We sell garage and workshop equipment, and small repair shops ask us for a press to fit and remove bearings, bushes and pins and to straighten small steel parts. We want a floor-standing hydraulic shop press of the six-tonne class, worked by hand.

1. Rated force 59 kN (6 t), with no electricity or compressed air. The hand force at rating is to be at most 450 N, and each full pump stroke must advance the press by at least 1.3 mm.
2. Working stroke at least 90 mm. The press must return by itself when the pressure is released.
3. It takes work up to 290 mm wide and of any height up to 240 mm, reached without packing. Shafts up to 30 mm thick must pass down through the work support.
4. However hard the user pumps, the force must stay below 125% of the rating. Everything that carries the pressing force must stand 150% without permanent set.
5. At most 1,050 mm high, 550 mm wide and 500 mm deep with any loose handle off. Mass at most 34 kg, so that two people lift it easily.
6. It must stand free while it is pumped at full force, and also take M10 floor anchors.
7. Duty: ten pressings a day for five years, in an unheated workshop at 0 to 40 °C, with damp, oil and grease about.
8. Volume 4,000 a year. Works cost at most €120, complete.
9. We are an ordinary metalworking firm: turning, milling, grinding, honing, presses, bending, laser and plasma cutting, sawing, welding and painting. Our suppliers include iron and aluminium foundries, forges, plastic and rubber moulders, spring makers, heat treaters, platers and the usual dealers in seals and fasteners.

## Design

The press has to close a loop of 59 kN round the work. Three cases size it: 59 kN in daily use, 88.5 kN (150%) without set, and whatever a relief valve lets through. I set that valve at 110%, 65 kN, which leaves room below the 125% limit.

**Closing the loop with little steel**

A C-frame gives the best access. To take work 290 mm wide it needs a throat of 145 mm, and a 100 x 60 x 8 mm column would then see 88.5 kN x 195 mm / 56,500 mm³ = 305 MPa in bending plus 38 MPa of pull. It just holds, but the column alone weighs 17 kg, and it leans as it loads. Two uprights, mostly in tension, do the same with a 60 x 35 x 5 mm channel each, 8.8 kg the pair, at 29.5 kN / 600 mm² = 49 MPa, and about 197 MPa at the pin holes, where the pull is off centre. With the mass limit in mind I take the H-frame, 330 mm between uprights.

The top beam is a 60 mm square tube with 8 mm walls. Taken as pinned at its ends it sees 59 kN x 330 / 4 over 23,400 mm³, or 208 MPa, and 312 MPa at 150%. S355 covers that.

**Where the jack goes**

A fixed cylinder with a separate hand pump needs a second body, a hose and couplings, which the €120 doesn't favour. A bottle jack hung upside down would have its pump inlet above the oil. So the jack stands upright on a plate, pushes its saddle against the top beam, and travels down with a rod welded under the plate. The price is that the whole jack moves, so it needs a guide and return springs.

The bore is 35 mm: 59,000 N / 962 mm² = 61 MPa. The cylinder, 42 mm outside, sees about 340 MPa at its bore, hence 42CrMo4. The piston seal is a bought polyurethane U-cup with a backing ring.

Hand force and advance pull the plunger size opposite ways. At 11 mm it needs 59,000 x (11/35)² = 5.83 kN. The hand, 40 mm from the handle's end, is 309 mm from the link pin and the plunger 18 mm, so it pushes 340 N; I expect about 375 N with friction. Its 15.4 mm stroke moves the press 1.52 mm. A 10 mm plunger gives only 1.26 mm, and a 14 mm one needs 550 N.

A 0.8 mm spill hole in the cylinder ends the stroke at 102 mm, 3 mm before the piston meets the cap. The ram draws 98 ml; the reservoir holds about 110 ml.

**Reaching work of any height**

The bed rests on two 16 mm pins in holes 90 mm apart. Because 90 is less than 102, no height falls between two holes. In the lowest hole, 265 mm is free under the rod. There is no screw to set the rod lower before pumping, which costs up to 40 more strokes on approach.

The bed is two 80 x 40 x 5 mm channels straddling the uprights. Each sees 29.5 kN x 366 / 4 over 17,650 mm³ = 153 MPa. Two loose 12 mm plates lie on top, with V notches that together pass a 34 mm shaft.

**Keeping the plate off the guide**

The ram's hard stop comes at 105 mm, and there are 112 mm between jack plate and guide beam. So the plate stays 7 mm clear, and the beam, two channels with 3 mm walls welded into a 60 mm box, only guides the rod. The saddle is fixed for this: it is the ram's own top end. An extension screw would add 60 mm, and the plate could land on the beam with the jack's full 65 kN. Through its rod holes, pinned at the ends, the beam would then see 65 kN x 330 / 4 over 16,100 mm³, about 333 MPa, with 8 mm walls. With 5 mm walls it would pass 440 MPa and yield. The heavy beam weighs 2.5 kg more, which the mass limit doesn't allow.

Giving the plate the whole 165 mm that a screw would need (162 mm and the last 3 mm to the cap) is no way out, because the return springs forbid it. They are 22 mm across, of 2.6 mm wire, 45 coils, 142.4 mm free and 186.1 mm fitted. At 1.42 N/mm each pulls 62 N at home and 211 N at 105 mm, where its end loops see about 1,360 MPa, some seven tenths of the wire's strength. At 165 mm that would be 1,900 MPa.

**Making 4,000 a year**

Uprights, spreader, beams and bed are rolled sections, sawn square and drilled in jigs; nothing in the frame is milled. The rod's holes are drilled in line after the guide is welded. Flat plates are laser cut. Feet and bed stiffeners repeat in thousands, so they are blanked and folded, with holes kept clear of the bends.

The jack base joins a ring, a pump boss and a valve block, and milling it from solid would turn most of a block into chips. It is sand cast in ductile iron, with draft, 2 mm of stock on the milled faces and only straight drillings. The reservoir shell is deep drawn with a generous shoulder. Ram, cap, release screw, pump body and plunger are turned; ram and plunger are ground and hard chromed. Seals, balls, hinge pins, clips, screen and fasteners are bought in standard sizes.

**Putting it together**

Frame, bed halves and rod with plate are welded and powder coated. The frame's pin holes are plugged for the coating, and greased after it. Feet and pins go on, and the bed halves are bolted round the uprights. In the jack, the ball seats are coined, then balls, screen and valves go in, then cylinder and pump body, ram and plunger, shell, cap, link and socket. It is filled, bled, set to 110% and painted. The rod drops into its guide, the jack stands over the rod's dowel, the saddle rises into its cup, and the springs are hooked on. Bed plates and handle come last.

**Check against the brief**

1. Force: 59 kN at 61 MPa, met. Hand force: 340 N worked, about 375 N with friction, to be tested against 450 N. Advance: 1.52 mm against 1.3, met.
2. Stroke: 102 mm against 90, met. Return: the springs pull 124 N at home against about 54 N of hanging weight. That leaves 70 N for seal drag, to be tested.
3. Width 330 mm against 290, height 265 mm against 240 and a 34 mm shaft against 30: met. Work just too tall for one hole uses 90 mm of travel on approach, which leaves 12 mm; an extension screw would leave 22 mm. The buyer is still to be asked whether 12 mm will do; if not, holes 45 mm apart would leave 57 mm. In the top hole the rod already stands 4.9 mm inside the notches, so only three holes serve for pressing.
4. Overload: the valve is set to 110%, met once each jack is set on test. No set at 150%: **missed**. The pins average 277 MPa on the upright holes, but a 16 mm pin in a 17 mm hole would bear on a narrow strip; I estimate first yield between 50 and 76 kN, and about 0.1 mm of set at 150%. So the holes are drilled 16.25 mm. By the rule for pins in EN 1993-1-8 the contact then peaks at 0.591 x √(210,000 x 22,125 x 0.25 / (16² x 5)) = 563 MPa at 150%, and at about 800 MPa if drill and pin leave 0.5 mm of play, against 2.5 x 355 = 888 MPa allowed. But for pins that are drawn out the same rule also holds the average to 0.6 x 355 = 213 MPa. At 59 kN it is 14,750 / (16 x 5) = 184 MPa, which keeps to that; the 277 MPa at 150% doesn't. So a small set is still possible there. The flanges need 22,125 / (16 x 213) = 6.5 mm at the holes, so doubling plates must be welded inside them, and the holes are to be proved at 88.5 kN. The bed's seat on the pins, where flat flanges meet them on a line, is still to be worked out and proved at the same load. The bed plates can take a set below the rating under a part as small as 25 mm. They must be of quenched and tempered plate, which is dearer, with its grade worked out for 88.5 kN. At that load such a part on one plate puts about 880 MPa on the 54 mm beside the notch, so S690 won't do in 12 mm, and a thicker plate takes mass from the toes. The seat plate under the saddle is also to be tested, and is welded all round. In the jack, the cylinder reaches 1.5 x 340 = 510 MPa, so its 42CrMo4 must be quenched and tempered, and the cast base is yet to be worked out for 150%.
5. Size: 940 high, 480 wide over the feet and 415 mm deep, against 1,050, 550 and 500, met. Mass: 32.3 kg as drawn against 34, but not shown for the finished press, which gains the weights named under 6. With an extension screw, 8 mm walls in the guide beam and 5 mm walls in the spreader it would be 35.6 kg, 1.6 kg too much.
6. Standing free: **missed**, unless the user pushes straight down. Then 375 N acts at most 84 mm ahead of the feet, 32 Nm against 65 Nm from the weight; feet of 320 mm would be on the point of tipping. But a push square to the raised handle also pulls the press toward the user, and 100 N of that at 840 mm up makes 84 Nm. Whoever pumps that way needs the anchors. The feet must get toes that fold out toward the user, sized for the full 375 N square to the raised handle, 980 mm up. Toes, doubling plates, oil and paint have 1.7 kg between them, and the finished press is to be weighed. The 11 mm slots take M10 anchors, met.
7. Duty and climate: spring life, paint and zinc are to be tested, and so are the jack's seals and hinge pins, over 18,250 pressings and from 0 to 40 °C. The handle is held in its socket only by cocking and friction.
8. Cost: not costed, so the €120 isn't shown; the press must be priced before release, with its toes and dearer bed plates. Sawn sections, one self-contained jack with no hose or gauge, and standard seals serve it.

The model that follows still has bed plates of S355, a bed that sits flat on its pins, feet without toes, and pin holes without doubling plates. All four hold up its release.

design.py (build123d, millimetres) builds the pieces and their assembly, and ends with product, the parts list, where each made piece names the folder of its shop programs. Part 1 of 2:

FILE: design.py
"""Six-tonne H-frame shop press, worked by a bottle jack that stands on a spring-hung plate."""
from math import acos, asin, atan2, cos, degrees, hypot, pi, radians, sin, sqrt, tan

from build123d import *


RATING, STROKE = 59000, 102  # N, mm; at 613 bar, 375 N at 40 from the handle's end moves the rod 1.5 mm a stroke; the reservoir holds 110 ml of ISO VG 15 oil

# Frame
HEIGHT, FRAME_Z, OPENING = 940, 5, 330
DEPTH, FLANGE, WALL, THIN_WALL = 60, 35, 5, 3  # channel of the uprights; spreader and guide beam carry no pressing force, and have the thin wall
HOLE_D, HOLE_X, HOLE_Z, HOLE_PITCH, HOLES = 16.25, 18, 85, 90, 4  # a close fit on the pins spreads their pressure
BEAM_H, BEAM_R, GUIDE_Z = 60, 10, 523
BEAM_WALL, VENT_D, FIT_UP = 8, 6, 0.3
GUIDE_HOLE_D, GUIDE_CHAMFER = 26, 1  # the chamfer leads the rod in
SEAT_L, SEAT_T, CUP_D, CUP_H = 95, 8, 48, 10
CUP_BORE, CUP_MOUTH, CUP_LEAD = 30, 42, 3.5  # the saddle goes right through to the seat plate; the mouth finds it at any lean that the rod's guide allows
FOOT_L, FOOT_LEG, FOOT_T = 415, 40, 3
FOOT_BOLT_D, FOOT_BOLT_Y, FOOT_BOLT_Z, FOOT_HOLE_D = 8, 15, 22, 9
FOOT_PLATE_W, FOOT_PLATE_H, FOOT_PLATE_T = DEPTH - 2 * WALL - FIT_UP, 32, 8  # welded across the mouth of each upright
SLOT_L, SLOT_W, SLOT_X, SLOT_Y = 20, 11, 22, 192  # for M10 anchors

# Bed
BED_L, BED_H, BED_FLANGE, BED_T, BED_GAP = 415, 80, 40, 5, 62
BED_BOLT_X, BED_HOLE_D = 141, 11
STIFFENER_W, STIFFENER_T, STIFFENER_X, STIFFENER_SNIPE, STIFFENER_L = 50, 3, 47, 5, BED_H - 2 * BED_T - 1
SPACER_W, SPACER_H, SPACER_WALL, SPACER_R, BED_PLAY = 40, 20, 3, 4.5, 1  # the spacers also guide the bed between the uprights
PIN_D, PIN_L, PIN_Y, PIN_CHAMFER = 16, 150, -90, 1.5
ARBOR_W, ARBOR_L, ARBOR_T, ARBOR_GAP, NOTCH, NOTCH_R = 75, 160, 12, 0.4, 24, 8
ARBOR_HOLE_D, ARBOR_HOLE_AT = 10, (12, 60)

# Jack plate, rod and return springs
PLATE_L, PLATE_W, PLATE_T, CORNER_R = 195, 84, 8, 2
ROD_D, ROD_L, ROD_CHAMFER = 25, 215, 1.5
DOWEL_D, DOWEL_H, DOWEL_HOLE_D = 10, 6, 10.5  # the rod's end goes through its plate, and centres the jack
SPRING_X = 83
SPRING_D, SPRING_WIRE = 22, 2.6

# Jack, with heights from the underside of its base
JACK_H, RAM_D, CAP_D, CAP_T = 199, 30, 44, 3
BASE_W, BASE_FRONT, BASE_REAR, BASE_T, BASE_R, BASE_H = 96, 47, 41, 11, 8, 37
BOSS_D, BRIDGE_Y, PUMP_X, PUMP_BOSS_D, PUMP_BOSS_REAR = 70, (-9, 23), 56, 29, 38
BLOCK_X, BLOCK_FRONT, DRAFT, CAST_R, STOCK = (-26, 11), 42, 2, 3, 2
RIB_T, RIB_ANGLE, RIB_TIP, RIB_H = 7, -48, 48, 36
SHELL_D, SHELL_T, SHELL_TOP, DOME_Z, DOME_R, NECK_R = 58, 1.5, 182, 156, 36, 3
EAR_Y, EAR_Z, EAR_W, EAR_L, EAR_R = 21, 49, 18, 13, 8.5
FINE, VALVE_PITCH, RELIEF_W, PLAY, PRESS_FIT, CHAMFER, BREAK, DEBURR = 1.5, 1, 2, 0.05, 0.04, 1, 0.5, 0.3  # thread pitches, fits and edges
FLOOR, GLAND_D, GLAND_H, RELIEF_D = 24, 38.6, 1.2, 42.6  # the cylinder's seat
GROOVE_D, GROOVE_W, GROOVE_H, GASKET_SET = 56, 3, 4, 2  # the shell's seat; when the cap is home on the cylinder, the O-ring is squeezed by a fifth
BORE, CYLINDER_D, CYLINDER_L, FOOT_THREAD_L = 35, 42, 150, 14
SPILL_D, BREATHER_D, OVERRUN = 0.8, 1.5, 3  # the spill hole ends the stroke, that far short of the hard stop
CAP_THREAD, CAP_THREAD_L, CAP_ROOT, CAP_PILOT_L = 38, 12, 35.7, 10  # half of the pilot stands in the honed bore
WRENCH_D, WRENCH_R, WRENCH_DEPTH = 3, 18, 3.5  # holes for a pin wrench
PISTON_H, SPIGOT_D, SPIGOT_L, RECESS_D, RECESS_H = 25, 22, 12, 27, 4.5
PISTON_BEAD, PLUNGER_BEAD = 31, 8  # each U-cup is stretched over its bead
PISTON_GROOVE, PLUNGER_GROOVE = (27, 6.5, 8), (6, 2.5, 6)  # for U-cups 27 x 35 x 6 and 6 x 11 x 4: diameter, start, width
RAM_GROOVE, CAP_GROOVE, RELEASE_GROOVE = (33.4, 13, 2.7), (38.6, 25, 2), (7.6, 13, 2)  # for O-rings
RAM_BORE, SADDLE_D, SADDLE_H = 21.5, 29, 20  # the saddle is the ram's own end, and the cap goes on over it
FILLER_D, FILLER_Z, FILLER_HEAD, FILLER_NECK, FILLER_BARB = 8, 153, 13, 9, 10.2

# Pump and valves
PUMP_D, PUMP_TOP, PUMP_AF, PUMP_HEX_H = 18, 73, 19, 6  # a 19 socket passes over the barrel, and clears the link's ear
RELEASE_Z, STEM_D, RELEASE_L, CROSS_PIN_D, CROSS_PIN_L, CROSS_PIN_Z = 19, 10, 33, 4, 24, 28
PLUNGER_D, PLUNGER_HEAD, PUMP_FLOOR, PUMP_TAP_L = 11, 7, 22, 12.75
PUMP_NOSE_D, PUMP_NOSE_L, PUMP_GAP, PUMP_LIP = 15.8, 3, 3.5, 2.5  # the nose seals on a washer, and its lip cages the inlet ball
PORT_D, PORT_R, DRILLING_D, PLUG_D, PLUG_L, PLUG_SINK, BALL_D, POCKET_D = 3.5, 23.9, 5, 6, 6, 3, 5, 7.5
THROAT_D, THROAT_L, LAND_D = 3.6, 3, 4.4  # a ball's seat: a reamed throat, and a narrow land of 90 degrees
INLET_Y, INLET_Z, INLET_SEAT = -2.3, 11.5, 16.3
DELIVERY_X, DELIVERY_Y, DELIVERY_Z, DELIVERY_SEAT, KEEPER_X = 9.6, 4.2, 5.5, 16.7, 2.4
RELEASE_SEAT, RELEASE_PORT, RELEASE_THREAD, RELEASE_GLAND, RELEASE_MOUTH = 18, 11, 8, 33.8, 12.4
RELEASE_ROOT, RELEASE_NOSE, RELEASE_NECK, RELEASE_CUP, RELEASE_LIFT = 6.4, 2.5, 12, 1.2, 3
OVERLOAD_X, OVERLOAD_Y, OVERLOAD_Z, OVERLOAD_SEAT, OVERLOAD_THREAD, OVERLOAD_LIFT = -15, 2, 16.5, 4, 10, 0.9
ORIFICE_D, OVERLOAD_BALL_D, POPPET_D, POPPET_T, POPPET_STEM_D, POPPET_CUP = 1.6, 2.5, 8.6, 2.5, 4.8, 0.5
VALVE_SPRING_D, VALVE_SPRING_WIRE, VALVE_SPRING_L = 8.2, 1.5, 13.5

# Handle, socket and link
HANDLE_D, HANDLE_WALL, HANDLE_L = 20, 3, 365
PIVOT_D, PIVOT_Z, SOCKET_FRONT, SOCKET_REAR, SOCKET_RISE, SOCKET_D, SOCKET_BORE, SHEET_T = 8, 86, 21, 35, 23.5, 28, 21, 3
ARM, EYE_R, TAIL, STOP_Y, NOTCH_W, NOTCH_L, LINK_L, LINK_GAP, CHEEK_GAP = 18, 9, 40, 29, 5, 7, 41.5, 20, 13

# Bought parts
FOOT_BOLT, BED_BOLT = (FOOT_BOLT_D, 16, 13, 5.3), (10, 90, 16, 6.4)  # ISO 4017: thread, length, flats, head
FOOT_WASHER, BED_WASHER, PUMP_WASHER = (16, 8.4, 1.6), (20, 10.5, 2), (15.9, 12.2, 1.5)  # outside, bore, thickness
NUT_D, NUT_AF, NUT_T = 10, 16, 8.4  # ISO 4032; welded on edge, these nuts are also the springs' lugs
KEEPER_D, KEEPER_L, KEEPER_WASHER, GRUB_L, GRUB_CAP_L = 5, 8, (15, 5.3, 1.2), 10, 8  # ISO 7380, ISO 7093, DIN 913 and DIN 906
BACKING_T, CLIP_ROOT, SCREEN_D, SCREEN_L = 1.5, 6, 3.6, 5  # back-up rings, the groove for a DIN 6799 clip, and the oil screen's shank

CONE = 1 / tan(radians(59))  # depth of a drill's point, for each mm of radius


def seated(ball, bore, land):
    """How far a ball's centre stands over the point of a drilled seat, with a land out to that diameter."""
    return land / 2 * CONE - (land - bore) / 2 + sqrt(ball**2 - bore**2) / 2


def cupped(ball, depth):
    """How far a ball's centre stands out of a cup that a drill's point has left."""
    return ball / 2 * hypot(1, CONE) - depth


def lever_angle(pivot_z):
    """The handle's angle above level, with the plunger's pin at that height."""
    reach = hypot(EAR_Y, pivot_z - EAR_Z)
    return degrees(atan2(pivot_z - EAR_Z, EAR_Y) - acos((ARM**2 + reach**2 - LINK_L**2) / (2 * ARM * reach)))


# Sizes and places that follow
UPRIGHT_X, BEAM_Z, VENT_Z = OPENING / 2, HEIGHT - BEAM_H, HEIGHT - BEAM_H / 2
PIN_X, PIN_Z = UPRIGHT_X + HOLE_X, HOLE_Z + (HOLES - 1) * HOLE_PITCH - (HOLE_D - PIN_D) / 2
BED_Z, JACK_Z = PIN_Z + PIN_D / 2 + BED_H / 2, BEAM_Z - SEAT_T - JACK_H
LUG_Z, HOOK_R = (JACK_Z + NUT_AF / 2, BEAM_Z - NUT_AF / 2), (SPRING_D - SPRING_WIRE) / 2
HOOK_IN = NUT_D / 2 - 0.1 + sqrt((HOOK_R - SPRING_WIRE / 2) ** 2 - NUT_T**2 / 4) - HOOK_R  # from a lug's centre to the hook's wire
SPRING_Z, SPRING_L = LUG_Z[0] + HOOK_IN, round(LUG_Z[1] - LUG_Z[0] - 2 * HOOK_IN, 1)
CYLINDER_Z, SHELL_Z, RAM_Z = FLOOR + GLAND_H, BASE_H - GROOVE_H + GASKET_SET, FLOOR + PISTON_H
CAP_Z, RAM_L, PUMP_Z = RAM_Z + STROKE + OVERRUN, JACK_H - RAM_Z, PUMP_FLOOR + PUMP_WASHER[2]
CAP_SEAT, CAP_NECK, NECK_D = CYLINDER_Z + CYLINDER_L - CAP_Z, SHELL_TOP - CAP_Z, CAP_D - 2 * SHELL_T
PUMP_NECK, PUMP_L = BASE_H + PUMP_GAP - PUMP_Z, PUMP_TOP - PUMP_Z
BYPASS = [(SPILL_D, FLOOR + PISTON_GROOVE[1] + 1 + STROKE - CYLINDER_Z), (BREATHER_D, CAP_Z - 2 * BREATHER_D - CYLINDER_Z)]  # diameter, height
BALL_RISE, PLUNGER_L = seated(BALL_D, THROAT_D, LAND_D), PIVOT_Z - PUMP_Z - PUMP_LIP + PLUNGER_HEAD
RELEASE_TIP, OVERLOAD_BALL = RELEASE_SEAT + BALL_RISE + cupped(BALL_D, RELEASE_CUP), OVERLOAD_SEAT + seated(OVERLOAD_BALL_D, ORIFICE_D, ORIFICE_D)
POPPET_Y, POPPET_L = OVERLOAD_BALL + cupped(OVERLOAD_BALL_D, POPPET_CUP), POPPET_T + VALVE_SPRING_L - OVERLOAD_LIFT
GRUB_Y, SUCTION_X, DRAIN_Y = POPPET_Y + POPPET_T + VALVE_SPRING_L, sqrt(PORT_R**2 - INLET_Y**2), sqrt(PORT_R**2 - OVERLOAD_X**2)
PUMP_STROKE = sqrt(ARM**2 + LINK_L**2 + 2 * ARM * LINK_L * cos(radians(TAIL)) - EAR_Y**2) + EAR_Z - PIVOT_Z
TILT, SWING = lever_angle(PIVOT_Z), lever_angle(PIVOT_Z + PUMP_STROKE) - lever_angle(PIVOT_Z)
LEAN, LEAN_LEAST, LEAN_MOST = (degrees(asin((EAR_Y - ARM * cos(radians(a))) / LINK_L)) for a in (TILT, 0, TILT + SWING))
CHEEK_TOP = SOCKET_RISE - sqrt(SOCKET_D**2 - CHEEK_GAP**2) / 2

UP, DOWN = (Align.CENTER, Align.CENTER, Align.MIN), (Align.CENTER, Align.CENTER, Align.MAX)
RIGHT = (Align.MIN, Align.CENTER)


def channel(web, flange, t):
    """Section of a rolled channel: back on x = 0, flanges toward +x."""
    with BuildSketch() as s:
        Rectangle(flange, web, align=RIGHT)
        with Locations((t, 0)):
            Rectangle(flange, web - 2 * t, align=RIGHT, mode=Mode.SUBTRACT)
    return s.sketch


def folded_channel(web, flange, t):
    with BuildSketch() as s:
        add(channel(web, flange, t))
        fillet(s.vertices().group_by(Axis.X)[1], t)
        fillet(s.vertices().group_by(Axis.X)[0], 2 * t)
    return s.sketch


def tube(outside, bore, length):
    """A tube or washer that stands on z = 0."""
    with BuildPart() as p:
        Cylinder(outside / 2, length, align=UP)
        Hole(bore / 2)
    return p.part


def stepped(*steps):
    """A shaft that stands on z = 0, from the diameter of each step and the height at which it ends."""
    with BuildPart() as p:
        for (_, start), (d, end) in zip([(0, 0), *steps], steps):
            with Locations((0, 0, start)):
                Cylinder(d / 2, end - start, align=UP)
    return p.part


def rims(part, *circles):
    """The part's round edges at these (diameter, height)."""
    edges = part.edges().filter_by(GeomType.CIRCLE)
    return [e for e in edges for d, z in circles if abs(2 * e.radius - d) + (e.arc_center - Vector(0, 0, z)).length < 0.001]


def roots(part, z):
    """The edges where walls rise from the part's level face at that height."""
    edges = part.edges().filter_by(lambda e: all(abs((e @ u).Z - z) < 0.01 for u in (0, 0.5, 1)))
    return edges.filter_by(lambda e: part.is_inside(e @ 0.5 + Vector(0, 0, 0.5), 0.1))


def groove(outside, root, start, width):
    return Pos(0, 0, start) * tube(outside, root, width)


def drilled(d, tip):
    """The room that a drill leaves, from above z = 0 down to its point."""
    with BuildPart() as p:
        with BuildSketch(Plane.XZ):
            Polygon((0, -tip), (d / 2, d / 2 * CONE - tip), (d / 2, CAST_R), (0, CAST_R), align=None)
        revolve(axis=Axis.Z)
    return p.part


# Frame


def make_upright():
    with BuildPart() as p:
        with BuildSketch(Plane.XY.offset(FRAME_Z)):
            add(channel(DEPTH, FLANGE, WALL))
        extrude(amount=HEIGHT - FRAME_Z)
        with Locations(Plane.XZ), Locations([(HOLE_X, HOLE_Z + i * HOLE_PITCH) for i in range(HOLES)]):
            Hole(HOLE_D / 2)
        with Locations(Plane.YZ), Locations((0, VENT_Z)):  # vents the welded top beam
            Hole(VENT_D / 2)
    return p.part


def make_top_beam():
    with BuildPart() as p:
        with BuildSketch(Plane.YZ):
            RectangleRounded(DEPTH, BEAM_H, BEAM_R)
            offset(amount=-BEAM_WALL, mode=Mode.SUBTRACT)
        extrude(amount=OPENING / 2, both=True)
    return p.part


def make_guide_beam_half():
    with BuildPart() as p:
        with BuildSketch(Plane.YZ):
            add(channel(DEPTH, BEAM_H / 2, THIN_WALL), rotation=90)
        extrude(amount=OPENING / 2, both=True)
        Hole(GUIDE_HOLE_D / 2)
        chamfer(rims(p, (GUIDE_HOLE_D, 0)), GUIDE_CHAMFER)
    return p.part


def make_spreader():
    with BuildPart() as p:
        with BuildSketch(Plane.YZ):
            add(channel(DEPTH, FLANGE, THIN_WALL), rotation=90)
        extrude(amount=OPENING / 2, both=True)
    return p.part


def make_seat_plate():
    with BuildPart() as p:
        with BuildSketch():
            RectangleRounded(SEAT_L, DEPTH, CORNER_R)
        extrude(amount=SEAT_T)
    return p.part


def make_seat_cup():
    with BuildPart() as p:
        add(tube(CUP_D, CUP_BORE, CUP_H))
        chamfer(rims(p, (CUP_D, 0)), CHAMFER)
        Cone(CUP_MOUTH / 2, CUP_BORE / 2, CUP_LEAD, align=UP, mode=Mode.SUBTRACT)
    return p.part


def make_foot_plate():
    with BuildPart() as p:
        with BuildSketch():
            RectangleRounded(FOOT_PLATE_W, FOOT_PLATE_H, CORNER_R)
        extrude(amount=FOOT_PLATE_T)
        with GridLocations(2 * FOOT_BOLT_Y, 0, 2, 1):
            Hole(FOOT_BOLT_D / 2)
    return p.part


def make_foot():
    with BuildPart() as p:
        with BuildSketch(Plane.XZ):
            with BuildLine():
                FilletPolyline((FOOT_T / 2, FOOT_LEG), (FOOT_T / 2, FOOT_T / 2), (FOOT_LEG, FOOT_T / 2), radius=1.5 * FOOT_T)
            trace(line_width=FOOT_T)
        extrude(amount=FOOT_L / 2, both=True)
        with BuildSketch():
            with Locations((SLOT_X, -SLOT_Y), (SLOT_X, SLOT_Y)):
                SlotOverall(SLOT_L, SLOT_W)
        extrude(amount=FOOT_T, mode=Mode.SUBTRACT)
        with Locations(Plane.YZ), Locations((-FOOT_BOLT_Y, FOOT_BOLT_Z), (FOOT_BOLT_Y, FOOT_BOLT_Z)):
            Hole(FOOT_HOLE_D / 2)
    return p.part


# Bed


def make_bed_channel():
    """Its square heel stands the web straight on the support pins."""
    with BuildPart() as p:
        with BuildSketch(Plane.YZ):
            add(channel(BED_H, BED_FLANGE, BED_T), rotation=90)
        extrude(amount=BED_L / 2, both=True)
        with GridLocations(2 * BED_BOLT_X, 0, 2, 1):
            Hole(BED_HOLE_D / 2)
    return p.part


def make_bed_stiffener():
    with BuildPart() as p:
        with BuildSketch(Plane.YZ):
            add(folded_channel(STIFFENER_W, BED_FLANGE - BED_T, STIFFENER_T), rotation=90)
        extrude(amount=STIFFENER_L / 2, both=True)
        chamfer(p.edges().filter_by(Axis.Y).group_by(Axis.Z)[-1], STIFFENER_SNIPE)  # clears the channel's inside corners
    return p.part


def make_bed_spacer():
    with BuildPart() as p:
        with BuildSketch():
            RectangleRounded(SPACER_W, SPACER_H, SPACER_R)
            offset(amount=-SPACER_WALL, mode=Mode.SUBTRACT)
        extrude(amount=BED_GAP)
    return p.part


def make_support_pin():
    with BuildPart() as p:
        Cylinder(PIN_D / 2, PIN_L, align=UP)
        chamfer(p.edges().filter_by(GeomType.CIRCLE), PIN_CHAMFER)
    return p.part


def make_arbor_plate():
    with BuildPart() as p:
        with BuildSketch() as s:
            Rectangle(ARBOR_W, ARBOR_L, align=RIGHT)
            fillet(s.vertices(), CORNER_R)
            RegularPolygon(NOTCH, 4, mode=Mode.SUBTRACT)
            fillet(s.vertices().sort_by_distance((NOTCH, 0))[0], NOTCH_R)
            with Locations(ARBOR_HOLE_AT):
                Circle(ARBOR_HOLE_D / 2, mode=Mode.SUBTRACT)
        extrude(amount=ARBOR_T)
    return p.part


# Jack plate and rod


def make_jack_plate():
    with BuildPart() as p:
        with BuildSketch():
            RectangleRounded(PLATE_L, PLATE_W, CORNER_R)
        extrude(amount=PLATE_T)
        Hole((DOWEL_D + FIT_UP) / 2)
    return p.part


def make_press_rod():
    top = ROD_L + PLATE_T + DOWEL_H
    with BuildPart() as p:
        add(stepped((ROD_D, ROD_L), (DOWEL_D, top)))
        chamfer(rims(p, (ROD_D, 0)), ROD_CHAMFER)
        chamfer(rims(p, (DOWEL_D, top)), CHAMFER)
    return p.part


def make_return_spring():
    with BuildPart() as p:
        add(tube(SPRING_D, SPRING_D - 2 * SPRING_WIRE, SPRING_L))
        with Locations((0, 0, 0), (0, 0, SPRING_L)):  # the end loops, which take the lugs
            Box(NUT_T + PLAY, SPRING_D, 2 * (NUT_AF / 2 - HOOK_IN + PLAY), mode=Mode.SUBTRACT)
    return p.part

# Jack


def base_casting():
    """The base as cast, with stock on its underside and top; it parts at the underside."""
    parting = Plane.XY.offset(-STOCK)
    with BuildPart() as p:
        with BuildSketch(parting):
            with Locations((0, (BASE_REAR - BASE_FRONT) / 2)):
                RectangleRounded(BASE_W, BASE_FRONT + BASE_REAR, BASE_R)
        extrude(amount=BASE_T + STOCK, taper=DRAFT)
        fillet(p.edges().group_by(Axis.Z)[-1], CAST_R / 2)
        with BuildSketch(parting) as s:  # ring, valve block, bridge and pump boss
            Circle(BOSS_D / 2)
            with Locations((BLOCK_X[0], -BLOCK_FRONT)):
                Rectangle(BLOCK_X[1] - BLOCK_X[0], BLOCK_FRONT, align=Align.MIN)
            with Locations((0, BRIDGE_Y[0])):
                Rectangle(PUMP_X, BRIDGE_Y[1] - BRIDGE_Y[0], align=Align.MIN)
            with Locations((PUMP_X, 0)):
                Circle(PUMP_BOSS_D / 2)
                Rectangle(PUMP_BOSS_D, PUMP_BOSS_REAR, align=(Align.CENTER, Align.MIN))
            fillet([v for v in s.vertices() if v.X < PUMP_X or v.Y > 1], CAST_R + 1)
        extrude(amount=BASE_H + 2 * STOCK, taper=DRAFT)
        with BuildPart(mode=Mode.PRIVATE) as rib:
            for z, reach, thick in ((BASE_T - 1, RIB_TIP, RIB_T), (RIB_H, BOSS_D / 2 - 4, RIB_T - 1.5)):
                with BuildSketch(Plane.XY.offset(z)):
                    Rectangle(reach, thick, rotation=RIB_ANGLE, align=RIGHT)
            loft()
            fillet(rib.edges().filter_by(Plane.XY, reverse=True).sort_by(Axis.Y)[:2], CAST_R - 1)
        add(rib.part)
        fillet(roots(p.part, BASE_T), CAST_R)
        with BuildPart(mode=Mode.PRIVATE) as ear:  # carries the link
            with BuildSketch(Plane.YZ.offset(PUMP_X)), Locations((EAR_Y, EAR_Z)):
                Circle(EAR_R)
                Trapezoid(2 * EAR_R + 1, EAR_Z - BASE_H, 90 - DRAFT, align=(Align.CENTER, Align.MAX))
            extrude(amount=EAR_W / 2 + STOCK, both=True)
            draft(ear.faces().filter_by(Axis.X), Plane.XY.offset(BASE_H), DRAFT)
        add(ear.part)
        fillet(roots(p.part, BASE_H + STOCK).sort_by(Axis.Y)[:3], CAST_R - 1)
    return p.part

def make_jack_base():
    with BuildPart() as p:
        add(base_casting())
        split(bisect_by=Plane.XY)
        Hole(DOWEL_HOLE_D / 2, DOWEL_H + 1)
        with BuildSketch(Plane.XY.offset(BASE_H)):  # the top is milled flat, round the ear
            Circle(2 * PUMP_X)
            with Locations((PUMP_X, EAR_Y)):
                Rectangle(EAR_W, EAR_L, mode=Mode.SUBTRACT)
        extrude(amount=BASE_H, mode=Mode.SUBTRACT)
        with Locations((0, 0, FLOOR)):  # seat of the cylinder
            add(stepped((GLAND_D, GLAND_H), (RELIEF_D, GLAND_H + RELIEF_W), (CYLINDER_D, BASE_H - FLOOR)), mode=Mode.SUBTRACT)
        add(groove(GROOVE_D + GROOVE_W, GROOVE_D - GROOVE_W, BASE_H - GROOVE_H, GROOVE_H), mode=Mode.SUBTRACT)
        with Locations((PUMP_X, 0, BASE_H)):
            CounterBoreHole((PUMP_D - FINE) / 2, PUMP_D / 2, PUMP_TAP_L, BASE_H - PUMP_FLOOR)
        for mouth, along, d, tip, tap, tap_depth in base_holes():
            with Locations(Plane(mouth, z_dir=-Vector(along))):
                add(drilled(d, tip), mode=Mode.SUBTRACT)
                if tap:
                    Hole(tap / 2, tap_depth)
        with Locations([Plane(land, z_dir=-Vector(along)) for land, along in ball_seats()]):
            CounterSinkHole(THROAT_D / 2, LAND_D / 2, THROAT_L, counter_sink_angle=90)
        with Locations((SUCTION_X, INLET_Y, BASE_H)):
            Hole(SCREEN_D / 2, SCREEN_L + 1)
        with Locations(Plane.XZ.offset(BLOCK_FRONT)), Locations((0, RELEASE_Z)):  # leads the release screw's seal in
            Cone(STEM_D / 2, RELEASE_MOUTH / 2, (RELEASE_MOUTH - STEM_D) / 2, align=DOWN, mode=Mode.SUBTRACT)
        with Locations(Plane.YZ), Locations((EAR_Y, EAR_Z)):
            Hole(PIVOT_D / 2)
    return p.part


def base_holes():
    """Oil passages and valve bores: mouth, direction, drill, depth to its point, thread and its depth"""
    down, back, left, side = (0, 0, -1), (0, 1, 0), (-1, 0, 0), PUMP_X + PUMP_BOSS_D / 2
    inlet, delivery = (PUMP_X, INLET_Y, PUMP_FLOOR), (DELIVERY_X, DELIVERY_Y, FLOOR)
    release, overload = (0, -BLOCK_FRONT, RELEASE_Z), (OVERLOAD_X, -BLOCK_FRONT, OVERLOAD_Z)
    return [
        ((SUCTION_X, INLET_Y, BASE_H), down, PORT_D, BASE_H - INLET_Z + 1.5, 0, 0),  # reservoir to suction drilling
        ((side, INLET_Y, INLET_Z), left, DRILLING_D, side - SUCTION_X + 3.5, PLUG_D, PLUG_SINK + PLUG_L + 1.5),  # suction drilling
        (inlet, down, POCKET_D, PUMP_FLOOR - INLET_SEAT, 0, 0),  # inlet valve
        (inlet, down, PORT_D, PUMP_FLOOR - INLET_Z + 0.5, 0, 0),
        ((PUMP_X, DELIVERY_Y, PUMP_FLOOR), down, PORT_D, PUMP_FLOOR - DELIVERY_Z + 0.5, 0, 0),  # pump to delivery drilling
        ((side, DELIVERY_Y, DELIVERY_Z), left, DRILLING_D, side - DELIVERY_X + 2.5, PLUG_D, PLUG_SINK + PLUG_L + 1.5),  # delivery drilling
        (delivery, down, POCKET_D, FLOOR - DELIVERY_SEAT, 0, 0),  # delivery valve
        (delivery, down, PORT_D, FLOOR - DELIVERY_Z + 0.5, 0, 0),
        ((KEEPER_X, DELIVERY_Y, FLOOR), down, 4.2, KEEPER_L + 3.5, KEEPER_D, KEEPER_L + 0.5),  # for the screw whose washer cages the delivery ball
        ((0, -RELEASE_PORT, FLOOR), down, DRILLING_D, FLOOR - RELEASE_Z + 4, 0, 0),  # cylinder to release valve
        (release, back, STEM_D, BLOCK_FRONT - RELEASE_GLAND + STEM_D / 2 * CONE, 0, 0),  # release valve
        (release, back, RELEASE_THREAD - VALVE_PITCH, BLOCK_FRONT - RELEASE_SEAT, RELEASE_THREAD, BLOCK_FRONT - RELEASE_TIP - RELEASE_NOSE + 1.5),
        (release, back, PORT_D, BLOCK_FRONT - RELEASE_PORT + 0.5, 0, 0),
        ((0, -PORT_R, BASE_H), down, PORT_D, BASE_H - RELEASE_Z, 0, 0),  # release valve to reservoir
        ((OVERLOAD_X, OVERLOAD_Y, FLOOR), down, PORT_D, FLOOR - OVERLOAD_Z + 2.5, 0, 0),  # cylinder to overload valve
        (overload, back, OVERLOAD_THREAD - VALVE_PITCH, BLOCK_FRONT - OVERLOAD_SEAT, OVERLOAD_THREAD, BLOCK_FRONT - GRUB_Y + 2.5),  # overload valve
        ((OVERLOAD_X, -OVERLOAD_BALL, OVERLOAD_Z), back, ORIFICE_D, OVERLOAD_BALL + OVERLOAD_Y, 0, 0),
        ((OVERLOAD_X, -DRAIN_Y, BASE_H), down, PORT_D, BASE_H - OVERLOAD_Z, 0, 0),  # overload valve to reservoir
    ]


def ball_seats():
    """Inlet, delivery and release: the middle of the land's rim, and the way into the throat"""
    rim = LAND_D / 2 * CONE
    return [((PUMP_X, INLET_Y, INLET_SEAT + rim), (0, 0, -1)), ((DELIVERY_X, DELIVERY_Y, DELIVERY_SEAT + rim), (0, 0, -1)), ((0, -RELEASE_SEAT - rim, RELEASE_Z), (0, 1, 0))]


def make_cylinder():
    with BuildPart() as p:
        add(tube(CYLINDER_D, BORE, CYLINDER_L))
        with Locations((0, 0, CYLINDER_L)):
            CounterBoreHole((CAP_THREAD - FINE) / 2, CAP_THREAD / 2, CAP_THREAD_L, CAP_THREAD_L + RELIEF_W)
        with Locations((0, 0, CYLINDER_L - CAP_THREAD_L - RELIEF_W)):  # leads the piston seal in
            Cone(BORE / 2, (CAP_THREAD - FINE) / 2, 2 * CHAMFER, align=DOWN, mode=Mode.SUBTRACT)
        chamfer(rims(p, (CYLINDER_D, 0)), CHAMFER)
        for d, z in BYPASS:
            with Locations(Plane.XZ.offset(-CYLINDER_D / 2)), Locations((0, z)):
                Hole(d / 2, CYLINDER_D / 4)
    return p.part


def shell_form(inside, foot, top):
    """The necked shell as a solid, between two heights: its outside, or what lies that far inside it."""
    r, neck, straight = SHELL_D / 2 - inside, CAP_D / 2 - inside, DOME_Z - SHELL_Z
    corner = (neck, straight + sqrt((DOME_R - inside) ** 2 - (DOME_R - inside - r + neck) ** 2))
    with BuildPart() as p:
        with BuildSketch(Plane.XZ) as s:
            with BuildLine():
                Polyline(corner, (neck, top), (0, top), (0, foot), (r, foot), (r, straight))
                TangentArc((r, straight), corner, tangent=(0, 1))
            make_face()
            fillet(s.vertices().sort_by_distance(corner)[0], NECK_R + inside)
        revolve(axis=Axis.Z)
    return p.part


def make_reservoir_shell():
    top = SHELL_TOP - SHELL_Z
    with BuildPart() as p:
        add(shell_form(0, 0, top))
        add(shell_form(SHELL_T, 0, top), mode=Mode.SUBTRACT)
        chamfer(rims(p, (NECK_D, top)), BREAK)  # leads the cap's O-ring in
        with Locations(Plane.XZ.offset(-SHELL_D / 2)), Locations((0, FILLER_Z - SHELL_Z)):
            Hole(FILLER_D / 2, 5)
    return p.part


def make_top_cap():
    """Its pilot centres it in the bore, its shoulder seats on the cylinder's end, and its flange holds the shell down."""
    pilot, shoulder, top = BORE - PLAY, NECK_D - 2 * PLAY, CAP_NECK + CAP_T
    with BuildPart() as p:
        add(stepped((pilot, CAP_PILOT_L), (CAP_THREAD, CAP_SEAT - RELIEF_W), (CAP_ROOT, CAP_SEAT), (shoulder, CAP_NECK), (CAP_D, top)))
        Hole(RAM_D / 2)
        chamfer(rims(p, (CAP_THREAD, CAP_PILOT_L), (CAP_D, top)), CHAMFER)
        chamfer(rims(p, (RAM_D, 0), (pilot, 0)), DEBURR)
        add(groove(RAM_GROOVE[0], RAM_D, *RAM_GROOVE[1:]), mode=Mode.SUBTRACT)
        add(groove(NECK_D, *CAP_GROOVE), mode=Mode.SUBTRACT)
        with Locations((0, 0, top)), PolarLocations(WRENCH_R, 2):
            add(drilled(WRENCH_D, WRENCH_DEPTH), mode=Mode.SUBTRACT)
    return p.part


def make_ram():
    """Its top end is the saddle."""
    d, shoulder = RAM_D - 2 * PLAY, RAM_L - SADDLE_H
    with BuildPart() as p:
        add(stepped((d, shoulder), (SADDLE_D, RAM_L)))
        Cylinder(SPIGOT_D / 2, SPIGOT_L + RELIEF_W, align=UP, mode=Mode.SUBTRACT)
        with Locations(Rot(180, 0, 0)):
            add(drilled(RAM_BORE, shoulder), mode=Mode.SUBTRACT)
        chamfer(rims(p, (d, shoulder)), DEBURR)  # leads the ram into the cap's seal
        chamfer(rims(p, (SADDLE_D, RAM_L), (SPIGOT_D, 0)), BREAK)
    return p.part


def make_piston():
    d, spigot, (root, start, width) = BORE - PLAY, SPIGOT_D + PRESS_FIT, PISTON_GROOVE
    with BuildPart() as p:
        add(stepped((PISTON_BEAD, start), (root, start + width), (d, PISTON_H), (spigot, PISTON_H + SPIGOT_L)))
        Hole(RECESS_D / 2, RECESS_H)
        chamfer(rims(p, (PISTON_BEAD, 0), (spigot, PISTON_H + SPIGOT_L)), CHAMFER)
        chamfer(rims(p, (d, PISTON_H)), DEBURR)
    return p.part


def make_filler_plug():
    tip = 2 * SHELL_T
    with BuildPart() as p:
        with BuildSketch(Plane.XZ) as s:
            Rectangle(FILLER_HEAD / 2, 2.5, align=Align.MIN)
            fillet(s.vertices().sort_by_distance((FILLER_HEAD, FILLER_HEAD))[0], CHAMFER)
            Rectangle(FILLER_NECK / 2, SHELL_T + BREAK, align=(Align.MIN, Align.MAX))
            with Locations((0, -SHELL_T - BREAK)):  # barb
                Polygon((0, 0), (0, -tip), (FILLER_D / 2 - BREAK, -tip), (FILLER_BARB / 2, -BREAK), (FILLER_BARB / 2, 0), align=None)
        revolve(axis=Axis.Z)
    return p.part


# Pump and valves


def make_pump_body():
    with BuildPart() as p:
        add(stepped((PUMP_NOSE_D, PUMP_NOSE_L), (PUMP_D, PUMP_L)))  # the thread runs out under the hexagon, with no relief
        chamfer(rims(p, (PUMP_D, PUMP_NOSE_L), (PUMP_D, PUMP_L)), CHAMFER)
        with BuildSketch(Plane.XY.offset(PUMP_NECK)):
            RegularPolygon(PUMP_AF / 2, 6, major_radius=False)
        extrude(amount=PUMP_HEX_H)
        with Locations((0, 0, PUMP_L)):
            CounterSinkHole(PLUNGER_D / 2, PLUNGER_D / 2 + BREAK, PUMP_L - PUMP_LIP, counter_sink_angle=60)
        Hole(PORT_D / 2)
    return p.part


def make_plunger():
    d, (root, start, width) = PLUNGER_D - PLAY, PLUNGER_GROOVE
    with BuildPart() as p:
        add(stepped((PLUNGER_BEAD, start), (root, start + width), (d, PLUNGER_L)))
        chamfer(rims(p, (PLUNGER_BEAD, 0), (d, PLUNGER_L)), BREAK)
        with Locations(Plane.YZ), Locations((0, PLUNGER_L - PLUNGER_HEAD)):
            Hole(PIVOT_D / 2)
    return p.part


def make_release_screw():
    stem = STEM_D - 2 * PLAY
    with BuildPart() as p:
        add(stepped((RELEASE_ROOT, RELEASE_NOSE), (RELEASE_THREAD, RELEASE_NECK - VALVE_PITCH), (RELEASE_ROOT, RELEASE_NECK), (stem, RELEASE_L)))
        chamfer(rims(p, (RELEASE_ROOT, 0), (RELEASE_THREAD, RELEASE_NOSE), (stem, RELEASE_L)), BREAK)
        add(groove(STEM_D, *RELEASE_GROOVE), mode=Mode.SUBTRACT)
        Cone(RELEASE_CUP / CONE, 0, RELEASE_CUP, align=UP, mode=Mode.SUBTRACT)
        with Locations(Plane.YZ), Locations((0, CROSS_PIN_Z)):
            Hole(CROSS_PIN_D / 2)
    return p.part


def make_overload_pin():
    with BuildPart() as p:
        add(stepped((POPPET_D, POPPET_T), (POPPET_STEM_D, POPPET_L)))
        chamfer(rims(p, (POPPET_D, 0)), CHAMFER)
        chamfer(rims(p, (POPPET_STEM_D, POPPET_L)), BREAK)
        Cone(POPPET_CUP / CONE, 0, POPPET_CUP, align=UP, mode=Mode.SUBTRACT)
    return p.part


def make_overload_spring():
    return tube(VALVE_SPRING_D, VALVE_SPRING_D - 2 * VALVE_SPRING_WIRE, VALVE_SPRING_L)


# Handle, socket and link


def make_handle_socket():
    with BuildPart() as p:
        add(tube(SOCKET_D, SOCKET_BORE, SOCKET_FRONT + SOCKET_REAR))
        with Locations(Plane.YZ), Locations((0, SOCKET_REAR - STOP_Y)):
            Hole(CROSS_PIN_D / 2)
    return p.part


def make_socket_cheek():
    """Its sloping tail lands on the link at the top of the stroke."""
    heel = ARM + EYE_R * tan(radians(45 - TAIL / 2))
    with BuildPart() as p:
        with BuildSketch() as s:
            Polygon((-SOCKET_FRONT, -EYE_R), (heel, -EYE_R), (SOCKET_REAR, (SOCKET_REAR - heel) / tan(radians(TAIL)) - EYE_R),
                    (SOCKET_REAR, CHEEK_TOP), (-SOCKET_FRONT, CHEEK_TOP), align=None)
            fillet(s.vertices().group_by(Axis.Y)[0], EYE_R)
        extrude(amount=SHEET_T)
        with Locations((0, 0), (ARM, 0)):
            Hole(PIVOT_D / 2)
    return p.part


def make_link():
    with BuildPart() as p:
        with BuildSketch():
            with Locations((0, EYE_R + 2 * SHEET_T)):
                add(folded_channel(LINK_GAP + 2 * SHEET_T, 2 * EYE_R + 2 * SHEET_T, SHEET_T), rotation=-90)
        extrude(amount=LINK_L + EYE_R, both=True)
        with BuildSketch(Plane.YZ):
            SlotCenterPoint((0, LINK_L / 2), (0, 0), 2 * EYE_R)
            Rectangle(2 * EYE_R, LINK_L - EYE_R, align=Align.MIN)
        extrude(amount=LINK_GAP, both=True, mode=Mode.INTERSECT)
        with Locations(Plane.YZ), Locations((0, 0), (0, LINK_L)):
            Hole(PIVOT_D / 2)
    return p.part


def make_handle():
    with BuildPart() as p:
        add(tube(HANDLE_D, HANDLE_D - 2 * HANDLE_WALL, HANDLE_L))
        chamfer(p.edges().filter_by(GeomType.CIRCLE), BREAK)
        with BuildSketch(Plane.YZ):  # the notches also turn the release screw by its cross pin
            SlotOverall(2 * NOTCH_L, NOTCH_W, rotation=90)
        extrude(amount=HANDLE_D, both=True, mode=Mode.SUBTRACT)
    return p.part


# Bought parts


def hexagon(af, height):
    with BuildPart() as p:
        with BuildSketch():
            RegularPolygon(af / 2, 6, major_radius=False)
        extrude(amount=height)
        blank = stepped((1.2 * af, height))
        add(blank.chamfer(0.1 * af, None, blank.edges().filter_by(GeomType.CIRCLE)), mode=Mode.INTERSECT)
    return p.part


def make_bolt(d, length, af, head):
    with BuildPart() as p:
        add(hexagon(af, head))
        Cylinder(d / 2, length, align=DOWN)
        chamfer(p.edges().sort_by(Axis.Z)[0], 0.6)
    return p.part


def make_nut(d, af, height):
    with BuildPart() as p:
        add(hexagon(af, height))
        Hole(d / 2)
    return p.part


def make_set_screw(d, length):
    with BuildPart() as p:
        Cylinder(d / 2, length, align=DOWN)
        chamfer(p.edges().sort_by(Axis.Z)[0], 0.6)
        with BuildSketch():
            RegularPolygon(d / 4, 6, major_radius=False)
        extrude(amount=-0.39 * length, mode=Mode.SUBTRACT)
    return p.part


def make_keeper_screw():
    with BuildPart() as p:
        Cylinder(KEEPER_D / 2, KEEPER_L, align=DOWN)
        Cone(4.75, 2.4, 2.75, align=UP)
    return p.part


def make_clevis_pin(grip):
    d = PIVOT_D - PLAY
    with BuildPart() as p:
        add(stepped((d, grip), (CLIP_ROOT, grip + 0.75), (d, grip + 2.5)))
        Cylinder(6, 2, align=DOWN)
        chamfer(rims(p, (12, -2), (d, grip + 2.5)), BREAK)
    return p.part


def make_clip():
    with BuildPart() as p:
        add(tube(12, CLIP_ROOT, 0.7))
        Box(12, 5.2, 2, align=(Align.MIN, Align.CENTER, Align.CENTER), mode=Mode.SUBTRACT)
    return p.part


def make_o_ring(bore, cord):
    return Torus((bore + cord) / 2, cord / 2)


def make_u_cup(bore, outside, height):
    """Its heel lies on z = 0; the lips are drawn as they stand free."""
    w = (outside - bore) / 2
    half = [(0.25 * w, -height), (0.5 * w, -height), (0.58 * w, BREAK - height), (0.49 * w, 0)]
    with BuildPart() as p:
        with BuildSketch(Plane.XZ), Locations((bore / 2 + w / 2, 0)):
            Polygon((0, -height / 2), *half, *[(-r, z) for r, z in reversed(half)], align=None)
        revolve(axis=Axis.Z)
    return p.part


def make_backing_ring(outside, bore):
    with BuildPart() as p:
        add(tube(outside, bore, BACKING_T))
        with Locations((bore / 2, 0, BACKING_T / 2)):  # scarf cut
            Box(bore, 0.2, 4 * BACKING_T, rotation=(60, 0, 0), mode=Mode.SUBTRACT)
    return p.part


def in_groove(seat):
    """Place of an O-ring."""
    return Pos(0, 0, seat[1] + seat[2] / 2)


def at_heel(seat):
    """Place of a U-cup, and of the back-up ring behind it."""
    return Pos(0, 0, seat[1] + seat[2] - BACKING_T)


def make_oil_screen():
    with BuildPart() as p:
        Cylinder((SCREEN_D + 0.06) / 2, SCREEN_L, align=DOWN)  # over the knurl
        Cylinder(2.4, 6, align=UP)
        Hole(SCREEN_D / 2 - 0.3, SCREEN_L)
        with Locations((0, 0, 2.5)):  # windows, with the gauze left out
            Box(6, 2.2, 4, mode=Mode.SUBTRACT)
    return p.part

if __name__ == "__main__":
    upright, foot, guide_half, bed_channel, stiffener = make_upright(), make_foot(), make_guide_beam_half(), make_bed_channel(), make_bed_stiffener()
    support_pin, arbor_plate, spacer, spring = make_support_pin(), make_arbor_plate(), make_bed_spacer(), make_return_spring()
    foot_plate, foot_bolt, foot_washer = make_foot_plate(), make_bolt(*FOOT_BOLT), tube(*FOOT_WASHER)
    bed_bolt, bed_washer, nut = make_bolt(*BED_BOLT), tube(*BED_WASHER), make_nut(NUT_D, NUT_AF, NUT_T)

    ball, plug, clip, cheek = Sphere(BALL_D / 2), make_set_screw(PLUG_D, PLUG_L), make_clip(), make_socket_cheek()
    LINK_GRIP, SOCKET_GRIP = (gap + 2 * SHEET_T + 1 for gap in (LINK_GAP, CHEEK_GAP))
    link_pin = make_clevis_pin(LINK_GRIP)
    release_pin, stop_pin = (tube(CROSS_PIN_D, CROSS_PIN_D - 1.6, length) for length in (CROSS_PIN_L, SOCKET_D))

    to_right, to_left, to_front, to_rear = Rot(0, 90, 0), Rot(0, -90, 0), Rot(90, 0, 0), Rot(-90, 0, 0)
    sides = [Rot(0, 0, 0), Rot(0, 0, 180)]
    foot_bolts = [side * Pos(UPRIGHT_X + FLANGE + FOOT_T, y, FOOT_BOLT_Z) * to_right for side in sides for y in (-FOOT_BOLT_Y, FOOT_BOLT_Y)]
    bed_halves = [side * Pos(0, -BED_GAP / 2, BED_Z) * to_front for side in sides]
    bed_bolts = [Pos(x, 0, BED_Z) for x in (BED_BOLT_X, -BED_BOLT_X)]
    jack = Pos(0, 0, JACK_Z)
    pump = jack * Pos(PUMP_X, 0, 0)
    release, overload = jack * Pos(0, 0, RELEASE_Z) * to_front, jack * Pos(OVERLOAD_X, 0, OVERLOAD_Z) * to_front
    socket = pump * Pos(0, 0, PIVOT_Z) * Rot(-TILT, 0, 0)
    link = pump * Pos(0, EAR_Y, EAR_Z) * Rot(LEAN, 0, 0)
    link_pins = [link, link * Pos(0, 0, LINK_L)]
    piston, plunger, cap, release_screw = jack * Pos(0, 0, FLOOR), pump * Pos(0, 0, PUMP_Z + PUMP_LIP), jack * Pos(0, 0, CAP_Z), release * Pos(0, 0, RELEASE_TIP)

    assembly = Compound(children=[
        *[side * Pos(UPRIGHT_X, 0, 0) * upright for side in sides],  # Upright
        Pos(0, 0, BEAM_Z + BEAM_H / 2) * make_top_beam(),  # Top beam-1
        *[Pos(0, 0, GUIDE_Z) * Rot(a, 0, 0) * Pos(0, 0, -BEAM_H / 2) * guide_half for a in (0, 180)],  # Guide beam half
        Pos(0, 0, FRAME_Z + FLANGE) * Rot(180, 0, 0) * make_spreader(),  # Spreader-1
        Pos(0, 0, BEAM_Z - SEAT_T) * make_seat_plate(),  # Seat plate-1
        Pos(0, 0, BEAM_Z - SEAT_T - CUP_H) * make_seat_cup(),  # Seat cup-1
        *[side * Pos(SPRING_X - NUT_T / 2, 0, z) * to_right * Rot(0, 0, 90) * nut for z in LUG_Z for side in sides],  # Spring lug
        *[side * Pos(UPRIGHT_X + FLANGE, 0, FOOT_BOLT_Z) * to_left * Rot(0, 0, 90) * foot_plate for side in sides],  # Foot plate
        *[side * Pos(UPRIGHT_X + FLANGE, 0, 0) * foot for side in sides],  # Foot
        *[at * foot_washer for at in foot_bolts],  # Foot washer
        *[at * Pos(0, 0, FOOT_WASHER[2]) * foot_bolt for at in foot_bolts],  # Foot bolt
        *[Pos(x, PIN_Y, PIN_Z) * to_rear * support_pin for x in (PIN_X, -PIN_X)],  # Support pin
        *[half * bed_channel for half in bed_halves],  # Bed channel
        *[half * Pos(x, 0, BED_FLANGE) * Rot(180, 0, 90) * stiffener for half in bed_halves for x in (STIFFENER_X, -STIFFENER_X)],  # Bed stiffener
        *[half * Pos(UPRIGHT_X - BED_PLAY - SPACER_W / 2, 0, -BED_GAP) * spacer for half in bed_halves],  # Bed spacer
        *[at * Pos(0, -BED_GAP / 2 - BED_T, 0) * to_front * Rot(0, 0, 90) * bed_bolt for at in bed_bolts],  # Bed bolt
        *[at * Pos(0, BED_GAP / 2 + BED_T, 0) * to_rear * bed_washer for at in bed_bolts],  # Bed washer
        *[at * Pos(0, BED_GAP / 2 + BED_T + BED_WASHER[2], 0) * to_rear * nut for at in bed_bolts],  # Bed nut
        *[Pos(0, 0, BED_Z + BED_H / 2 + ARBOR_T / 2) * Rot(0, a, 0) * Pos(ARBOR_GAP / 2, 0, -ARBOR_T / 2) * arbor_plate for a in (0, 180)],  # Arbor plate
        jack * Pos(0, 0, -PLATE_T) * make_jack_plate(),  # Jack plate-1
        jack * Pos(0, 0, -PLATE_T - ROD_L) * make_press_rod(),  # Press rod-1
        *[side * Pos(SPRING_X, 0, SPRING_Z) * spring for side in sides],  # Return spring
        jack * make_jack_base(),  # Jack base-1
        jack * Pos(0, 0, FLOOR + GLAND_H / 2) * make_o_ring(35.5, 1.5),  # Cylinder seal-1
        jack * Pos(0, 0, CYLINDER_Z) * make_cylinder(),  # Cylinder-1
        jack * Pos(0, 0, SHELL_Z - GASKET_SET / 2) * make_o_ring(54, 2.5),  # Shell gasket-1
        jack * Pos(0, 0, SHELL_Z) * make_reservoir_shell(),  # Reservoir shell-1
        jack * Pos(0, SHELL_D / 2 - 0.2, FILLER_Z) * to_rear * make_filler_plug(),  # Filler plug-1
        cap * in_groove(CAP_GROOVE) * make_o_ring(38, 1.5),  # Cap gasket-1
        cap * make_top_cap(),  # Top cap-1
        cap * in_groove(RAM_GROOVE) * make_o_ring(29.5, 2),  # Ram seal-1
        piston * make_piston(),  # Piston-1
        piston * at_heel(PISTON_GROOVE) * make_u_cup(PISTON_GROOVE[0], BORE, 6),  # Piston seal-1
        piston * at_heel(PISTON_GROOVE) * make_backing_ring(BORE - PLAY, PISTON_GROOVE[0]),  # Piston backing ring-1
        jack * Pos(0, 0, RAM_Z) * make_ram(),  # Ram-1
        pump * Pos(0, 0, PUMP_FLOOR) * tube(*PUMP_WASHER),  # Pump washer-1
        pump * Pos(0, 0, PUMP_Z) * make_pump_body(),  # Pump body-1
        plunger * make_plunger(),  # Plunger-1
        plunger * at_heel(PLUNGER_GROOVE) * make_u_cup(PLUNGER_GROOVE[0], PLUNGER_D, 4),  # Plunger seal-1
        plunger * at_heel(PLUNGER_GROOVE) * make_backing_ring(PLUNGER_D - PLAY, PLUNGER_GROOVE[0]),  # Plunger backing ring-1
        pump * Pos(0, INLET_Y, INLET_SEAT + BALL_RISE) * ball,  # Inlet ball-1
        jack * Pos(DELIVERY_X, DELIVERY_Y, DELIVERY_SEAT + BALL_RISE) * ball,  # Delivery ball-1
        jack * Pos(KEEPER_X, DELIVERY_Y, FLOOR) * tube(*KEEPER_WASHER),  # Keeper washer-1
        jack * Pos(KEEPER_X, DELIVERY_Y, FLOOR + KEEPER_WASHER[2]) * make_keeper_screw(),  # Keeper screw-1
        jack * Pos(SUCTION_X, INLET_Y, BASE_H) * make_oil_screen(),  # Oil screen-1
        *[pump * Pos(PUMP_BOSS_D / 2 - PLUG_SINK, y, z) * to_right * plug for y, z in ((INLET_Y, INLET_Z), (DELIVERY_Y, DELIVERY_Z))],  # Passage plug
        release * Pos(0, 0, RELEASE_SEAT + BALL_RISE) * ball,  # Release ball-1
        release_screw * make_release_screw(),  # Release screw-1
        release_screw * in_groove(RELEASE_GROOVE) * make_o_ring(7.5, 1.5),  # Release seal-1
        release_screw * Pos(-CROSS_PIN_L / 2, 0, CROSS_PIN_Z) * to_right * release_pin,  # Release pin-1
        overload * Pos(0, 0, OVERLOAD_BALL) * Sphere(OVERLOAD_BALL_D / 2),  # Overload ball-1
        overload * Pos(0, 0, POPPET_Y) * make_overload_pin(),  # Overload pin-1
        overload * Pos(0, 0, POPPET_Y + POPPET_T) * make_overload_spring(),  # Overload spring-1
        overload * Pos(0, 0, GRUB_Y + GRUB_L) * make_set_screw(OVERLOAD_THREAD, GRUB_L),  # Overload screw-1
        overload * Pos(0, 0, BLOCK_FRONT) * make_set_screw(OVERLOAD_THREAD, GRUB_CAP_L),  # Overload cap-1
        socket * Pos(0, SOCKET_REAR, SOCKET_RISE) * to_front * make_handle_socket(),  # Handle socket-1
        *[socket * Pos(x, 0, 0) * Plane.YZ.location * cheek for x in (CHEEK_GAP / 2, -CHEEK_GAP / 2 - SHEET_T)],  # Socket cheek
        socket * Pos(-SOCKET_D / 2, STOP_Y, SOCKET_RISE) * to_right * stop_pin,  # Stop pin-1
        socket * Pos(0, STOP_Y - CROSS_PIN_D / 2 + NOTCH_L, SOCKET_RISE) * to_front * make_handle(),  # Handle-1
        link * make_link(),  # Link-1
        *[at * Pos(LINK_GRIP / 2, 0, 0) * to_left * link_pin for at in link_pins],  # Link pin
        socket * Pos(SOCKET_GRIP / 2, 0, 0) * to_left * make_clevis_pin(SOCKET_GRIP),  # Plunger pin-1
        *[at * Pos(-grip / 2, 0, 0) * to_left * clip for at, grip in zip([*link_pins, socket], (LINK_GRIP, LINK_GRIP, SOCKET_GRIP))],  # Pin clip
    ])

    RED, ZINC, STEEL = "#c8192a paint", "zinc steel", "steel"  # the jack is painted as a whole after its test, not piece by piece
    S235, S355, CRMO, FREE = "mild steel S235", "structural steel S355", "alloy steel 42CrMo4", "free-cutting steel 11SMnPb30"

    def made(name, material, finish, **more):
        return name, {"folder": name.lower().replace(" ", "_"), "material": material, "finish": finish, **more}

    def thread(male, d, pitch, start, end):
        return {"male": male, "d": d, "pitch": pitch, "from": start, "to": end}

    def copies(name, *numbers):
        return [f"{name}-{n}" for n in numbers]

    def ones(*names):
        return [f"{name}-1" for name in names]

    def put(names, way, travel, **more):
        return {"put": [names] if isinstance(names, str) else names, "from": way, "travel": travel, **more}

    def at(place, *point):
        return list((place * Pos(*point)).position)

    X, Y, Z, NX, NY, NZ = [1, 0, 0], [0, 1, 0], [0, 0, 1], [-1, 0, 0], [0, -1, 0], [0, 0, -1]
    OUT = [0, -cos(radians(TILT)), sin(radians(TILT))]  # along the handle
    OPEN = 360 * RELEASE_LIFT / VALVE_PITCH  # degrees of the release screw
    INLET_LIFT, DELIVERY_LIFT = (cage - seat - BALL_RISE - BALL_D / 2 for cage, seat in ((PUMP_Z, INLET_SEAT), (FLOOR, DELIVERY_SEAT)))
    ROD_TRAVEL = JACK_Z - PLATE_T - GUIDE_Z - BEAM_H / 2
    BED_RANGE = [FOOT_LEG + BED_H / 2 - BED_Z, GUIDE_Z - BEAM_H / 2 - BED_Z - BED_H / 2 - ARBOR_T]
    BAR, UNDER_PISTON = round(10 * RATING / (pi / 4 * BORE**2)), at(jack, 0, -RELEASE_PORT, FLOOR + 1)
    SUCTION, DRAIN = at(jack, SUCTION_X, INLET_Y, FLOOR), at(jack, 0, -PORT_R, BASE_H - 2)

    product = {
        "name": "Hydraulic shop press, 6 t",
        "yearly": 4000,
